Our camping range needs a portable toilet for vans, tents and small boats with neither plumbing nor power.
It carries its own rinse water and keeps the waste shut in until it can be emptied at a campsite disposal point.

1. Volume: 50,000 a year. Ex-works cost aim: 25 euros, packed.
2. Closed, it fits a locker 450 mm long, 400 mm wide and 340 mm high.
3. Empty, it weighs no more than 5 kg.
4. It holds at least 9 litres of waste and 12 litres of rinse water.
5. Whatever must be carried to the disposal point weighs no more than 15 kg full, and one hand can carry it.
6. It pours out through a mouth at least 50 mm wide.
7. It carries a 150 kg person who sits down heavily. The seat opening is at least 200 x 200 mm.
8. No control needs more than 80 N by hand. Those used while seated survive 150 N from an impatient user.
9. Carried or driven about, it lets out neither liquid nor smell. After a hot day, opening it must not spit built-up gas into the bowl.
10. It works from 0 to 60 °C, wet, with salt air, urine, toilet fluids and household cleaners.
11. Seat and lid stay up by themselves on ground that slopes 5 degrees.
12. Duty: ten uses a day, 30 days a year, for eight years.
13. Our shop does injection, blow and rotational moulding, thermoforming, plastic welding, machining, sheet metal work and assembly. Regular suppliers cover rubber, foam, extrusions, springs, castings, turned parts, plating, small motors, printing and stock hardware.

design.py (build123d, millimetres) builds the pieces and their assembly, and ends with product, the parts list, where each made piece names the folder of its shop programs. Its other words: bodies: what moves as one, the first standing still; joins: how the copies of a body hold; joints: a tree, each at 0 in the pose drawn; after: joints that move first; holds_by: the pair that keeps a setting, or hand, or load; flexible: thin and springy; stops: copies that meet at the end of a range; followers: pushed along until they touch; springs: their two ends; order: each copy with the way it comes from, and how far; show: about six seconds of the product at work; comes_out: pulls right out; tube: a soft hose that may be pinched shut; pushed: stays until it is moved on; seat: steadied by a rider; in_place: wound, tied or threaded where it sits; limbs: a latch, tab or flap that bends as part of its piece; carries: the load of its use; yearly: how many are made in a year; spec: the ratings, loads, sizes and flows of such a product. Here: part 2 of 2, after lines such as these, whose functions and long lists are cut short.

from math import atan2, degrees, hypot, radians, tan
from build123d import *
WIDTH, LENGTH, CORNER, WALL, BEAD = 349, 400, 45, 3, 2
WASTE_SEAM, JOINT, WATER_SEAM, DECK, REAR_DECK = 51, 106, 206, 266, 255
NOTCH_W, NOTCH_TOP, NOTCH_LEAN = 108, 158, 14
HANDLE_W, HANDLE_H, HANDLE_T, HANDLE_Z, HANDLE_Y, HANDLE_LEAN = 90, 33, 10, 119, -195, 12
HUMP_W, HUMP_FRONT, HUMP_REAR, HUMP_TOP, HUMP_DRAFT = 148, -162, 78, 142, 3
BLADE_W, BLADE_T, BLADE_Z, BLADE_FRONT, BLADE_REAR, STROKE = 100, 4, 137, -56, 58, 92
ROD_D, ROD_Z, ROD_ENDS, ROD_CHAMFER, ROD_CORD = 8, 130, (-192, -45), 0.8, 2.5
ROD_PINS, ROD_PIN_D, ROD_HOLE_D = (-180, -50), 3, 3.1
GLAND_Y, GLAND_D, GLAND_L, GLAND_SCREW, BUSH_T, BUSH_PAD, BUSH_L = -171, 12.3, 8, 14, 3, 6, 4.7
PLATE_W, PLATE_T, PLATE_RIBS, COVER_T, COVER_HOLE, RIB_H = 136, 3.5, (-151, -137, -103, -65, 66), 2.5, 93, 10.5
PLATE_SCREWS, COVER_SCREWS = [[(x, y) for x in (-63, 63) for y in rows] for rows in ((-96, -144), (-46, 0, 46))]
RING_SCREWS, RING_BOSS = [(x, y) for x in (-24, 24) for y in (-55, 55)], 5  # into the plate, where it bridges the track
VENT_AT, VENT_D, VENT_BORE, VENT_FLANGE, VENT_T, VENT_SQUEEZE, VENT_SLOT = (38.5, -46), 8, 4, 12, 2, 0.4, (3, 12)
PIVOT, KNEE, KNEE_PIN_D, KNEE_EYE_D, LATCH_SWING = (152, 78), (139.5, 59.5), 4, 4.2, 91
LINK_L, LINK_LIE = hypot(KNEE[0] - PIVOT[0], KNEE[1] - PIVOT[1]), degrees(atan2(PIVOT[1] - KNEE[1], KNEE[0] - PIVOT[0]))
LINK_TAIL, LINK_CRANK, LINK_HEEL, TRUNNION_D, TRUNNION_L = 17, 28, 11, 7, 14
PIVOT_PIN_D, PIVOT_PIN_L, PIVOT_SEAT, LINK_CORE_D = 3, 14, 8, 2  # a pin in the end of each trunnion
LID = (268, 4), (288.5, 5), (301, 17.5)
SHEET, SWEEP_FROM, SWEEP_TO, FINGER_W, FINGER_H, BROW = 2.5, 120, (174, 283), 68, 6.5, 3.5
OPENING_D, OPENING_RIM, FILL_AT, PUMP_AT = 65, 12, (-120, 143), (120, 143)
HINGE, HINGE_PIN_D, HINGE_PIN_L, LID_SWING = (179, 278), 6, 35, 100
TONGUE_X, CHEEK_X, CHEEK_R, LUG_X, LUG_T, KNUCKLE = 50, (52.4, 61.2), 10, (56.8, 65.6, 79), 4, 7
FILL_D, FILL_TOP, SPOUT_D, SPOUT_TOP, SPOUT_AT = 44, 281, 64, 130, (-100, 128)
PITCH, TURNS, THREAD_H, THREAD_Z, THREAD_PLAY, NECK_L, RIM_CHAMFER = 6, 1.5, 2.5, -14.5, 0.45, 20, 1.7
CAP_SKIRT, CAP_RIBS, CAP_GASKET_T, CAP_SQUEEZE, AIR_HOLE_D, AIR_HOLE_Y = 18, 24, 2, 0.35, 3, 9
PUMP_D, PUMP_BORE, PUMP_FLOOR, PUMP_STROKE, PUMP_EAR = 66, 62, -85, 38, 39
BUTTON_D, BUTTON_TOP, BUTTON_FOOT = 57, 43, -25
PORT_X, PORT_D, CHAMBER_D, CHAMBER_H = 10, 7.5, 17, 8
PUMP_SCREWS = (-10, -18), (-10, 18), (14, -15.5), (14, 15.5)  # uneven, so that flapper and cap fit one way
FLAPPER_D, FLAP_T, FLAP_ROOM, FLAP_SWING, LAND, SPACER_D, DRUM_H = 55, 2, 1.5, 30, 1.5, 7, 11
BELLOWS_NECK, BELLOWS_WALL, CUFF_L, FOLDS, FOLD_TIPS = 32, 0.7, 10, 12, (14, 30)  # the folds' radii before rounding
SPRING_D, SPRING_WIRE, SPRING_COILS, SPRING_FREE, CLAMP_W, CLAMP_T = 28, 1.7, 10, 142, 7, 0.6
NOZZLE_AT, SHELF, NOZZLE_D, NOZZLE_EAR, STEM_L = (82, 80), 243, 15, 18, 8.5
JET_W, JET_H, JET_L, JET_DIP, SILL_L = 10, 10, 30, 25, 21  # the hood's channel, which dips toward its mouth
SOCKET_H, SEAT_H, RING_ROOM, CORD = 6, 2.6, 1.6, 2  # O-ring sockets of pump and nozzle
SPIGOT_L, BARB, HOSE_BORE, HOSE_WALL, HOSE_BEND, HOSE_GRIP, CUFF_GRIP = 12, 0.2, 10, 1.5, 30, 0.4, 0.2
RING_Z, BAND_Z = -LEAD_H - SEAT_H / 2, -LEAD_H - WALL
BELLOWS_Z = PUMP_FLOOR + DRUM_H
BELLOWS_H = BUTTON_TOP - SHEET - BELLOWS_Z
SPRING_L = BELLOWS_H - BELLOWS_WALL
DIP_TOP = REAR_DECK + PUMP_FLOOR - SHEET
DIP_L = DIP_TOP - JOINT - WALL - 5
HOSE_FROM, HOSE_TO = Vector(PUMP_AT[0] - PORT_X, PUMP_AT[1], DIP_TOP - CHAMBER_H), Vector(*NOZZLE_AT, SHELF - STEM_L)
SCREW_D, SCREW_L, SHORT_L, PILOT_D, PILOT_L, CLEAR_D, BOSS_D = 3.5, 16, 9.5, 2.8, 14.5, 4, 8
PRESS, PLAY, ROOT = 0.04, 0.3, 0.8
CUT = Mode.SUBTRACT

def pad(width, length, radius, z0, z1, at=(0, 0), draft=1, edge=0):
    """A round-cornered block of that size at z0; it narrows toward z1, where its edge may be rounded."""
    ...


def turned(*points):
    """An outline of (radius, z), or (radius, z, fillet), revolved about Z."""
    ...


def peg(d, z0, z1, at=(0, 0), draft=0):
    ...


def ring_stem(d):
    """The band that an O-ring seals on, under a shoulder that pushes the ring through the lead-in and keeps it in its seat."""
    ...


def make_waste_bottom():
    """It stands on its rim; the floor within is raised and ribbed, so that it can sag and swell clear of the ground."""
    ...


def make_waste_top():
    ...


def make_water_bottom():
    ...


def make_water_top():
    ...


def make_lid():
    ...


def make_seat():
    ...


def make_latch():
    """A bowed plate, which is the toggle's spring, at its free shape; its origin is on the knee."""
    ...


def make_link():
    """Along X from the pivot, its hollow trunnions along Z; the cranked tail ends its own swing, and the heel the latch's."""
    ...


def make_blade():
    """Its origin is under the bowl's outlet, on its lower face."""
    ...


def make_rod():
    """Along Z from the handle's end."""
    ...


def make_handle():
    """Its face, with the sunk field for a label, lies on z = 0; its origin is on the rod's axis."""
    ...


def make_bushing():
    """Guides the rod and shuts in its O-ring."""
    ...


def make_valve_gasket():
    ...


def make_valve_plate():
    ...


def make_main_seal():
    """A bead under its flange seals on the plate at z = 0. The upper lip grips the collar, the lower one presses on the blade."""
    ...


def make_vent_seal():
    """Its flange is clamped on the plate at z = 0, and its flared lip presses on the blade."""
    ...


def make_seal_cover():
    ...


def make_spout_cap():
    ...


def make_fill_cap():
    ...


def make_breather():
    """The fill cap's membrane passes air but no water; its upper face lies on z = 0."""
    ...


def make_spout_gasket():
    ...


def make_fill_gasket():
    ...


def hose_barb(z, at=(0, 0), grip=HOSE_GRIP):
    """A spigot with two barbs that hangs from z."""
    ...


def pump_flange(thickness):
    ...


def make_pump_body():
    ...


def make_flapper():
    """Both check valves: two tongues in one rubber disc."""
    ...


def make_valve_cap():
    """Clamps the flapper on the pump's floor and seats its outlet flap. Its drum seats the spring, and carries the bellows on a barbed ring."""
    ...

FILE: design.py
def bellows_form(skin):
    cuff, fold = BELLOWS_NECK / 2 + BELLOWS_WALL, (BELLOWS_H - CUFF_L + 0.5) / FOLDS
    root, crest = [tip - 3.8 * skin for tip in FOLD_TIPS]
    folds = [(crest, CUFF_L + 0.2 + fold * k / 2, 1.5 - skin) if k % 2 else (root, CUFF_L + 0.2 + fold * k / 2, 0.9 + skin) for k in range(1, 2 * FOLDS)]
    return turned((0, 0), (cuff - skin, 0), (cuff - skin, CUFF_L + 0.9 + 0.8 * skin), *folds, (cuff, BELLOWS_H - skin), (0, BELLOWS_H - skin))


def make_bellows():
    """The pump's chamber; a stroke strains its folds by 3%."""
    with BuildPart() as bellows:
        add(bellows_form(0))
        add(bellows_form(BELLOWS_WALL), mode=CUT)
    return bellows.part

def make_spring():
    """Inside the bellows: 11 N at the top of the stroke, 27 N at the bottom."""
    return turned((SPRING_D / 2, 0), (SPRING_D / 2, SPRING_L), (SPRING_D / 2 - SPRING_WIRE, SPRING_L), (SPRING_D / 2 - SPRING_WIRE, 0))


def make_clamp():
    """A stepless ear clamp, as pinched shut."""
    r = BELLOWS_NECK / 2 + BELLOWS_WALL
    with BuildPart() as clamp:
        with BuildSketch():
            Circle(r + CLAMP_T)
            with Locations((-r - 1.5, 0)):
                Rectangle(3, 7)
            Circle(r, mode=CUT)
        extrude(amount=CLAMP_W)
    return clamp.part


def make_button():
    r, roof = BUTTON_D / 2, BUTTON_TOP - SHEET
    with BuildPart() as button:
        add(turned((0, BUTTON_TOP), (r - 0.35, BUTTON_TOP, 4), (r + 0.3, BUTTON_FOOT), (r - 1.3, BUTTON_FOOT), (r - 1.95, roof, 2), (0, roof)))
        # Long ribs guide it in the body, and stop under the collar
        with PolarLocations(r + 0.3, 6, 30):
            add(pad(2.6, 2, 0.8, BUTTON_FOOT, SHEET, draft=0.55))
    return button.part


def make_pump_collar():
    with BuildPart() as collar:
        add(pump_flange(WALL))
        Hole(BUTTON_D / 2 + PLAY + 0.1)
    return collar.part


def nozzle_flange(tip, z):
    return pad(NOZZLE_EAR + 5.5 + tip, NOZZLE_D + 6, 10, z, z + SHEET, ((NOZZLE_EAR + 5.5 - tip) / 2, 0))


def make_nozzle():
    """The stem that brings the hose's water up through the shelf; its flange is the floor of the hood's channel."""
    with BuildPart() as nozzle:
        add([nozzle_flange(SILL_L, 0), peg(JET_W - PLAY, SHEET, SHEET + 1.5, draft=5)])
        add([ring_stem(NOZZLE_D), peg(NOZZLE_D, BAND_Z, -STEM_L, draft=15), hose_barb(-STEM_L)])
        add(peg(PORT_D + 0.2, SHEET + 1.5, -STEM_L - SPIGOT_L, draft=0.6), mode=CUT)
        with Locations((NOZZLE_EAR, 0)):
            Hole(CLEAR_D / 2)
    return nozzle.part


def hood_form(skin):
    """The hood's channel grown by skin: it turns the water along the bowl's wall, and its roof dips to aim it down."""
    mouth = 2.5 + 1.1 * skin
    with BuildPart() as form:
        add(pad(2 * JET_L + JET_W + 2 * skin, JET_W + 2 * skin, JET_W / 2 + skin - 0.1, 0, JET_H + skin, (-JET_L, 0), 2, 1 + skin))
        split(bisect_by=Plane((-JET_L, 0, mouth)).rotated((0, -JET_DIP, 0)), keep=Keep.BOTTOM)
    return form.part


def make_nozzle_hood():
    with BuildPart() as hood:
        add([hood_form(2), nozzle_flange(SILL_L, 0)])
        split(bisect_by=Plane.YZ.offset(-JET_L).rotated((0, 3, 0)))
        add(hood_form(0), mode=CUT)
        with Locations((NOZZLE_EAR, 0)):
            Hole(CLEAR_D / 2)
    return hood.part


def make_dip_tube():
    with BuildPart() as tube:
        Cylinder(HOSE_BORE / 2 + HOSE_WALL, DIP_L, align=(Align.CENTER, Align.CENTER, Align.MAX))
        Hole(HOSE_BORE / 2)
    return tube.part


def make_hose():
    run, low = HOSE_TO - HOSE_FROM, -SPIGOT_L - 2 - HOSE_BEND
    with BuildPart() as hose:
        with BuildLine():
            FilletPolyline((0, 0, 0), (0, 0, low), (run.X, run.Y, low), run, radius=HOSE_BEND)
        with BuildSketch():
            Circle(HOSE_BORE / 2 + HOSE_WALL)
            Circle(HOSE_BORE / 2, mode=CUT)
        sweep()
    return hose.part


def make_screw(length):
    return turned((0, 2.9), (2.25, 2.9), (3.3, 1.7), (3.3, 0), (SCREW_D / 2, 0), (SCREW_D / 2, 2.8 - length), (0.35, -length), (0, -length))


def make_pin(d, length):
    """A stainless grooved pin, its middle at the origin; the ridges that hold it, 0.2 to 0.3 over its size, are left off"""
    with BuildPart() as pin:
        Cylinder(d / 2, length)
        chamfer(pin.edges().filter_by(GeomType.CIRCLE), d / 10)
    return pin.part


def make_o_ring(bore, cord):
    with BuildPart() as ring:
        Torus((bore + cord) / 2, cord / 2)
    return ring.part


# Grooved in the middle third (DIN 1475), at the outer end (DIN 1472) or all along (DIN 1473): what turns, turns on the plain part.
PINS = {"Knee pin": (1475, KNEE_PIN_D, 14), "Hinge pin": (1472, HINGE_PIN_D, HINGE_PIN_L), "Rod pin": (1473, ROD_PIN_D, 14), "Pivot pin": (1473, PIVOT_PIN_D, PIVOT_PIN_L)}

if __name__ == "__main__":
    screw, short_screw, link, latch = make_screw(SCREW_L), make_screw(SHORT_L), make_link(), make_latch()
    knee_pin, hinge_pin, rod_pin, pivot_pin = [make_pin(d, length) for _, d, length in PINS.values()]
    sides, along_y = (Rot(Z=180), Rot(Z=0)), Rot(X=-90)
    pivot, knee = Pos(PIVOT[0], 0, PIVOT[1]) * along_y, Pos(KNEE[0], 0, KNEE[1])
    plate, pump, nozzle = Pos(Z=HUMP_TOP + PLATE_T), Pos(*PUMP_AT, REAR_DECK), Pos(*NOZZLE_AT, SHELF)
    spout, fill, gland = Pos(*SPOUT_AT, SPOUT_TOP), Pos(*FILL_AT, FILL_TOP), Pos(0, GLAND_Y, ROD_Z) * along_y
    assembly = Compound(children=[
        Pos(Z=WASTE_SEAM) * make_waste_bottom(),  # Waste tank bottom-1
        Pos(Z=WASTE_SEAM) * make_waste_top(),  # Waste tank top-1
        spout * make_spout_cap(),  # Spout cap-1
        spout * Pos(Z=-CAP_SQUEEZE) * make_spout_gasket(),  # Spout gasket-1
        Pos(Z=BLADE_Z) * make_blade(),  # Blade-1
        Pos(0, ROD_ENDS[0], ROD_Z) * along_y * make_rod(),  # Pull rod-1
        Pos(0, HANDLE_Y, ROD_Z) * along_y * make_handle(),  # Pull handle-1
        *[Pos(0, y, ROD_Z) * rod_pin for y in ROD_PINS],  # Rod pin
        gland * make_bushing(),  # Rod bushing-1
        gland * Pos(Z=(BUSH_L + GLAND_L) / 2) * make_o_ring(ROD_D, ROD_CORD),  # Rod O-ring-1
        Pos(Z=HUMP_TOP) * make_valve_gasket(),  # Valve gasket-1
        Pos(Z=HUMP_TOP) * make_valve_plate(),  # Valve plate-1
        plate * make_main_seal(),  # Main seal-1
        plate * Pos(*VENT_AT) * make_vent_seal(),  # Vent seal-1
        plate * make_seal_cover(),  # Seal cover-1
        *[gland * Pos(x, 0, -BUSH_PAD) * Rot(X=180) * screw for x in (-GLAND_SCREW, GLAND_SCREW)],  # Screw
        *[plate * Pos(*at) * screw for at in PLATE_SCREWS],  # Screw
        *[plate * Pos(*at, COVER_T) * screw for at in COVER_SCREWS],  # Screw
        *[plate * Pos(*at, RING_BOSS + COVER_T) * short_screw for at in RING_SCREWS],  # Short screw
        *[side * pivot * Rot(Z=LINK_LIE) * link for side in sides],  # Latch link
        *[side * knee * latch for side in sides],  # Latch
        *[side * knee * along_y * knee_pin for side in sides],  # Knee pin
        *[side * pivot * Pos(Z=end * (TRUNNION_L - PIVOT_SEAT + PIVOT_PIN_L / 2)) * pivot_pin for side in sides for end in (-1, 1)],  # Pivot pin
        Pos(Z=WATER_SEAM) * make_water_bottom(),  # Water tank bottom-1
        Pos(Z=WATER_SEAM) * make_water_top(),  # Water tank top-1
        fill * make_fill_cap(),  # Fill cap-1
        fill * Pos(Z=-CAP_SQUEEZE) * make_fill_gasket(),  # Fill gasket-1
        fill * Pos(Z=CAP_GASKET_T - CAP_SQUEEZE) * make_breather(),  # Breather-1
        pump * make_pump_body(),  # Pump body-1
        pump * Pos(Z=RING_Z) * make_o_ring(PUMP_D, CORD),  # Pump O-ring-1
        pump * Pos(Z=PUMP_FLOOR) * make_flapper(),  # Flapper-1
        pump * Pos(Z=PUMP_FLOOR) * make_valve_cap(),  # Flapper cap-1
        pump * Pos(Z=BELLOWS_Z) * make_bellows(),  # Bellows-1
        pump * Pos(Z=BELLOWS_Z + 1) * make_clamp(),  # Bellows clamp-1
        pump * Pos(Z=BELLOWS_Z) * make_spring(),  # Pump spring-1
        pump * make_button(),  # Pump button-1
        pump * Pos(Z=SHEET) * make_pump_collar(),  # Pump collar-1
        Pos(PUMP_AT[0] + PORT_X, PUMP_AT[1], DIP_TOP) * make_dip_tube(),  # Dip tube-1
        Pos(HOSE_FROM) * make_hose(),  # Flush hose-1
        nozzle * make_nozzle(),  # Nozzle-1
        nozzle * Pos(Z=SHEET) * make_nozzle_hood(),  # Nozzle hood-1
        nozzle * Pos(Z=RING_Z) * make_o_ring(NOZZLE_D, CORD),  # Nozzle O-ring-1
        *[pump * Pos(*at, PUMP_FLOOR - SHEET) * Rot(X=180) * short_screw for at in PUMP_SCREWS],  # Short screw
        *[pump * Pos(x, 0, SHEET + WALL) * screw for x in (-PUMP_EAR, PUMP_EAR)],  # Screw
        nozzle * Pos(NOZZLE_EAR, 0, 2 * SHEET) * screw,  # Screw
        Pos(0, *HINGE) * make_seat(),  # Seat-1
        Pos(0, *HINGE) * make_lid(),  # Lid-1
        *[Pos(way * (LUG_X[2] + (LUG_T - HINGE_PIN_L) / 2), *HINGE) * Rot(Y=90) * hinge_pin for way in (-1, 1)],  # Hinge pin
    ])

WARM, COOL, BLACK = "#dcdad7 plastic", "#dcdddf plastic", "black rubber"

MADE = {
    "Waste tank bottom": ("waste_bottom", "PP", COOL), "Waste tank top": ("waste_top", "PP", COOL),
    "Water tank bottom": ("water_bottom", "PP", WARM), "Water tank top": ("water_top", "PP", WARM),
    "Lid": ("lid", "PP", COOL), "Seat": ("seat", "PP", COOL), "Latch": ("latch", "PP", COOL), "Latch link": ("link", "acetal (POM)", COOL),
    "Blade": ("blade", "PP", "dark grey plastic"), "Pull rod": ("rod", "stainless steel 316", "stainless steel"), "Pull handle": ("handle", "ABS", "#e8e8ec plastic"),
    "Rod bushing": ("bushing", "acetal (POM)", "dark grey plastic"), "Valve plate": ("valve_plate", "ABS", COOL), "Seal cover": ("seal_cover", "ABS", COOL),
    "Valve gasket": ("valve_gasket", "foam", BLACK), "Main seal": ("main_seal", "rubber EPDM", BLACK),
    "Spout cap": ("spout_cap", "PP", COOL), "Spout gasket": ("spout_gasket", "rubber EPDM", BLACK),
    "Fill cap": ("fill_cap", "PP", COOL), "Fill gasket": ("fill_gasket", "rubber EPDM", BLACK),
    "Pump body": ("pump_body", "PP", COOL), "Flapper": ("flapper", "rubber EPDM", BLACK), "Flapper cap": ("valve_cap", "PP", COOL),
    "Pump button": ("button", "PP", COOL), "Pump collar": ("pump_collar", "PP", COOL),
    "Pump spring": ("spring", "stainless steel 304", "stainless steel"), "Vent seal": ("vent_seal", "rubber EPDM", BLACK),
    "Nozzle": ("nozzle", "ABS", COOL), "Nozzle hood": ("nozzle_hood", "ABS", COOL),
}
UP, DOWN, FRONT = [0, 0, 1], [0, 0, -1], [0, -1, 0]
SIDES = (("left", 1, -1), ("right", 2, 1))
UNLATCHED, LIFT = {"left latch": LATCH_SWING, "right latch": LATCH_SWING}, 110


def screws(first, last, kind="Screw"):
    return [f"{kind}-{n}" for n in range(first, last + 1)]


def pivot_pins(n):
    return screws(2 * n - 1, 2 * n, "Pivot pin")


def put(copies, way=UP, travel=40, **more):
    return {"put": [copies] if isinstance(copies, str) else copies, "from": way, "travel": travel, **more}


def flap(name, x, way):
    return {"name": name, "of": "Flapper-1", "box": [[x - 6, -6, -0.1], [x + 6, 6, FLAP_T + 0.1]], "at": [PUMP_AT[0] + x, PUMP_AT[1] + 6, REAR_DECK + PUMP_FLOOR + FLAP_T / 2], "axis": [-way, 0, 0], "range": [0, FLAP_SWING]}


product = {
    "name": "portable camping toilet",
    "yearly": 50000,

    "pieces": {
        **{name: {"folder": folder, "material": material, "finish": finish} for name, (folder, material, finish) in MADE.items()},
        **{name: {"bought": f"TAPPING {SCREW_D}x{length}", "material": "stainless steel 316", "finish": "stainless steel"} for name, length in (("Screw", SCREW_L), ("Short screw", SHORT_L))},
        "Bellows clamp": {"bought": "stepless ear clamp 34.6 x 7", "material": "stainless steel 304", "finish": "stainless steel"},
        "Breather": {"bought": "vent membrane disc 32 x 0.3, oleophobic PTFE film on PP fleece", "material": "PP", "finish": "white plastic"},
        **{name: {"bought": f"grooved pin DIN {din} {d}x{length} A4", "material": "stainless steel 316", "finish": "stainless steel"} for name, (din, d, length) in PINS.items()},
        **{name: {"bought": f"ORING {size}", "material": "rubber EPDM"}
           for name, size in (("Rod O-ring", f"{ROD_D}x{ROD_CORD}"), ("Pump O-ring", f"{PUMP_D}x{CORD}"), ("Nozzle O-ring", f"{NOZZLE_D}x{CORD}"))},
        "Flush hose": {"bought": "soft PVC hose 10 x 13", "material": "TPE", "finish": "clear", "flexible": True, "tube": 13},
        **{name: {"folder": folder, "material": "LDPE", "finish": "white plastic", "flexible": True} for name, folder in (("Bellows", "bellows"), ("Dip tube", "dip_tube"))},
    },
    "bodies": {
        "waste tank": ["Waste tank bottom-1"],
        "water tank": [f"{name}-1" for name in ("Water tank bottom", "Water tank top", "Pump body", "Pump O-ring", "Flapper", "Flapper cap", "Bellows", "Pump collar", "Dip tube",
                                                "Bellows clamp", "Pump spring", "Flush hose", "Nozzle", "Nozzle hood", "Nozzle O-ring")]
                      + ["Hinge pin-1", "Hinge pin-2"] + screws(13, 15) + screws(5, 8, "Short screw"),
        "slide": ["Blade-1", "Pull rod-1", "Pull handle-1", "Rod pin-1", "Rod pin-2"],
        **{f"{side} link": [f"Latch link-{n}", f"Knee pin-{n}", *pivot_pins(n)] for side, n, _ in SIDES},
        **{f"{side} latch": [f"Latch-{n}"] for side, n, _ in SIDES},
        "lid": ["Lid-1"], "seat": ["Seat-1"], "button": ["Pump button-1"],
        "fill cap": ["Fill cap-1", "Fill gasket-1", "Breather-1"], "spout cap": ["Spout cap-1", "Spout gasket-1"],
    },
    "joins": [
        ["Waste tank top-1", "Waste tank bottom-1", "weld"], ["Water tank top-1", "Water tank bottom-1", "weld"],  # hot plate; the halves are drawn as welded, without the melt allowance
        ["Rod pin-1", "Pull handle-1", "press"], ["Rod pin-2", "Blade-1", "press"],
        *[[pin, f"Latch link-{n}", "press"] for n in (1, 2) for pin in (f"Knee pin-{n}", *pivot_pins(n))],
        *[[f"Hinge pin-{n}", "Water tank top-1", "press"] for n in (1, 2)],
        ["Breather-1", "Fill cap-1", "weld"],  # round its rim
        ["Fill gasket-1", "Fill cap-1", "press"], ["Spout gasket-1", "Spout cap-1", "press"],  # stretched over the cap's spigot
        ["Bellows-1", "Flapper cap-1", "press"], ["Bellows clamp-1", "Bellows-1", "clamp"], ["Dip tube-1", "Pump body-1", "press"],
        ["Flush hose-1", "Pump body-1", "press"], ["Flush hose-1", "Nozzle-1", "press"],
    ],
    "joints": [
        {"name": "valve", "type": "slide", "on": "waste tank", "moves": "slide", "at": [0, GLAND_Y, ROD_Z], "axis": FRONT, "range": [0, STROKE], "holds_by": ["Main seal-1", "Blade-1"]},
        # Lid and seat rest open past upright; the open lid bends back under a lean, and begins to yield at 75 N
        {"name": "lid", "type": "hinge", "on": "water tank", "moves": "lid", "at": [0, *HINGE], "axis": [-1, 0, 0], "range": [0, LID_SWING], "holds_by": "hand"},
        {"name": "seat", "type": "hinge", "on": "water tank", "moves": "seat", "at": [0, *HINGE], "axis": [-1, 0, 0], "range": [0, LID_SWING], "after": {"lid": LID_SWING}, "holds_by": "hand"},
        {"name": "pump", "type": "slide", "on": "water tank", "moves": "button", "at": [*PUMP_AT, REAR_DECK], "axis": DOWN, "range": [0, PUMP_STROKE]},
        {"name": "fill cap", "type": "screw", "on": "water tank", "moves": "fill cap", "at": [*FILL_AT, FILL_TOP], "axis": UP, "pitch": PITCH, "range": [0, 720], "comes_out": True, "after": {"lid": LID_SWING}},
        {"name": "spout cap", "type": "screw", "on": "waste tank", "moves": "spout cap", "at": [*SPOUT_AT, SPOUT_TOP], "axis": UP, "pitch": PITCH, "range": [0, 720], "comes_out": True, "after": {**UNLATCHED, "lift": LIFT}},
        {"name": "lift", "type": "slide", "on": "waste tank", "moves": "water tank", "at": [0, 0, JOINT], "axis": UP, "range": [0, LIFT], "comes_out": True, "after": UNLATCHED, "holds_by": "hand"},
        # Shut, the stretched plate holds the link past centre on its stop, and the hook on its ledge; open, both rest on their stops
        *[{"name": f"{side} latch", "type": "hinge", "on": "waste tank", "moves": f"{side} link", "at": [way * PIVOT[0], 0, PIVOT[1]], "axis": [0, -way, 0], "range": [0, LATCH_SWING], "holds_by": "hand"}
          for side, _, way in SIDES],
        *[{"name": f"{side} knee", "type": "hinge", "on": f"{side} link", "moves": f"{side} latch", "at": [way * KNEE[0], 0, KNEE[1]], "axis": [0, way, 0], "range": [0, LATCH_SWING],
           "holds_by": [f"Latch-{n}", "Water tank bottom-1"]} for side, n, way in SIDES],
    ],
    # The hook stays on its ledge until the link has passed dead centre; then ramp and hand tip it out
    "followers": [{"joint": f"{side} knee", "between": [f"Latch-{n}", "Water tank bottom-1"], "pushed": True} for side, n, _ in SIDES],
    "stops": [
        {"joint": "valve", "at": 0, "between": ["Pull handle-1", "Rod bushing-1"]}, {"joint": "valve", "at": STROKE, "between": ["Blade-1", "Waste tank top-1"]},
        {"joint": "lid", "at": 0, "between": ["Lid-1", "Seat-1"]}, {"joint": "lid", "at": LID_SWING, "between": ["Lid-1", "Water tank top-1"]},
        {"joint": "seat", "at": 0, "between": ["Seat-1", "Water tank top-1"]}, {"joint": "seat", "at": LID_SWING, "between": ["Seat-1", "Lid-1"]},
        {"joint": "pump", "at": 0, "between": ["Pump button-1", "Pump collar-1"]}, {"joint": "pump", "at": PUMP_STROKE, "between": ["Pump button-1", "Pump body-1"]},
        *[{"joint": f"{side} latch", "at": at, "between": [f"Latch link-{n}", "Waste tank top-1"]} for side, n, _ in SIDES for at in (0, LATCH_SWING)],
        *[{"joint": f"{side} knee", "at": LATCH_SWING, "between": [f"Latch-{n}", f"Latch link-{n}"]} for side, n, _ in SIDES],
    ],
    "limbs": [flap("intake flap", PORT_X, 1), flap("outlet flap", -PORT_X, -1)],
    "springs": [{"copy": copy, "from": ["water tank", [*PUMP_AT, REAR_DECK + BELLOWS_Z]], "to": ["button", [*PUMP_AT, REAR_DECK + BELLOWS_Z + length]]}
                for copy, length in (("Bellows-1", BELLOWS_H), ("Pump spring-1", SPRING_L))],
    "order": [
        {"put": ["Waste tank bottom-1"]}, put("Waste tank top-1"),
        put("Rod O-ring-1", FRONT), put("Rod bushing-1", FRONT), put(screws(1, 2), FRONT),
        put("Blade-1"),
        {"group": "pull", "steps": [{"put": ["Pull rod-1"]}, put("Pull handle-1", FRONT), put("Rod pin-1", DOWN)]}, put("@pull", FRONT, 160), put("Rod pin-2"),
        put("Valve gasket-1"), put("Valve plate-1"), put(["Main seal-1", "Vent seal-1"]), put("Seal cover-1"), put(screws(3, 12) + screws(1, 4, "Short screw")),
        {"group": "spout", "steps": [{"put": ["Spout cap-1"]}, put("Spout gasket-1", DOWN)]}, put("@spout", lead=PITCH, at=[*SPOUT_AT, SPOUT_TOP]),
        *[step for side, n, way in SIDES for step in (
            {"group": side, "steps": [{"put": [f"Latch-{n}"]}, put(f"Latch link-{n}", [-way, 0, 0]), put(f"Knee pin-{n}", FRONT)]},
            {"put": [f"@{side}"], "path": [[0, 0, -9], [way * 50, 0, 0]]},
            # Pliers reach down into the recess and squeeze both pins home, over the keepers
            *[{"put": [pin], "path": [[0, way * end * 12, 0], [0, 0, 80]]} for pin, end in zip(pivot_pins(n), (-1, 1))])],
        # The bellows is clamped on its cap on the bench, before both go down into the pump's body
        {"group": "bellows", "steps": [{"put": ["Flapper cap-1"]}, put("Pump spring-1"), put("Bellows clamp-1", UP, 130), put("Bellows-1", UP, 130)]},
        {"group": "pump", "steps": [{"put": ["Pump body-1"]}, put("Flapper-1", UP, 100), put("@bellows", UP, 100), put(screws(5, 8, "Short screw"), DOWN),
                                    put("Dip tube-1", DOWN), put("Pump O-ring-1", DOWN, 160)]},
        {"group": "upper", "steps": [
            {"put": ["Water tank bottom-1"]}, put("Water tank top-1", UP, 60),
            # The hose is fed down the nozzle's hole and drawn up by hand through the pump's opening, so that each end takes its barb outside the tank
            put("Nozzle O-ring-1"), {"put": ["Flush hose-1"], "in_place": "threaded"}, put("Nozzle-1"), put("Nozzle hood-1"), put("Screw-15"),
            put("@pump", UP, 160), put("Pump button-1", UP, 80), put("Pump collar-1", UP, 60), put(screws(13, 14)),
            {"group": "fill", "steps": [{"put": ["Fill cap-1"]}, put("Breather-1", DOWN), put("Fill gasket-1", DOWN)]}, put("@fill", lead=PITCH, at=[*FILL_AT, FILL_TOP]),
            put("Seat-1"), put("Lid-1"), *[{"put": [f"Hinge pin-{n}"], "path": [[way * 40, 0, 0], [0, 40, 0]]} for _, n, way in SIDES]]},
        # The latches stand open while the water tank is lowered
        put("@upper", UP, 60),
    ],
    "show": [
        {"move": {"lid": LID_SWING}, "seconds": 1}, {"move": {"seat": LID_SWING}, "seconds": 0.7},
        {"move": {"pump": PUMP_STROKE, "outlet flap": FLAP_SWING}, "seconds": 0.5}, {"move": {"pump": 0, "outlet flap": 0, "intake flap": FLAP_SWING}, "seconds": 0.4},
        {"move": {"valve": STROKE, "intake flap": 0}, "seconds": 0.7}, {"move": {"valve": 0, "seat": 0}, "seconds": 0.7}, {"move": {"lid": 0}, "seconds": 0.8},
        {"move": UNLATCHED, "seconds": 0.7}, {"move": {"lift": LIFT}, "seconds": 1},
    ],
    "carries": [{"on": ["Seat-1"], "newtons": 1960}],  # only with the seat down
    "spec": {
        "size": [LENGTH + 2 * BEAD, WIDTH + 2 * BEAD, LID[2][0]], "grams": 4100, "use": "wet", "celsius": [0, 60],
        "loads": [{"joint": "lid", "newtons": 30}, {"joint": "valve", "newtons": 200}, {"joint": "pump", "newtons": 200}, {"joint": "right latch", "newtons": 100}],
        "flows": [
            {"of": "waste water", "bar": 0.07, "in": [0, 0, NOTCH_TOP], "out": [0, 0, JOINT], "open": {"valve": STROKE}, "shut": {"valve": 0}, "bore": 70},
            {"of": "water", "bar": 0.4, "in": [PUMP_AT[0] + PORT_X, PUMP_AT[1], DIP_TOP - DIP_L + 3], "out": [*NOZZLE_AT, SHELF],
             "open": {"intake flap": FLAP_SWING, "outlet flap": FLAP_SWING}, "shut": {"intake flap": 0, "outlet flap": 0}, "bore": 3},
        ],
    },
}
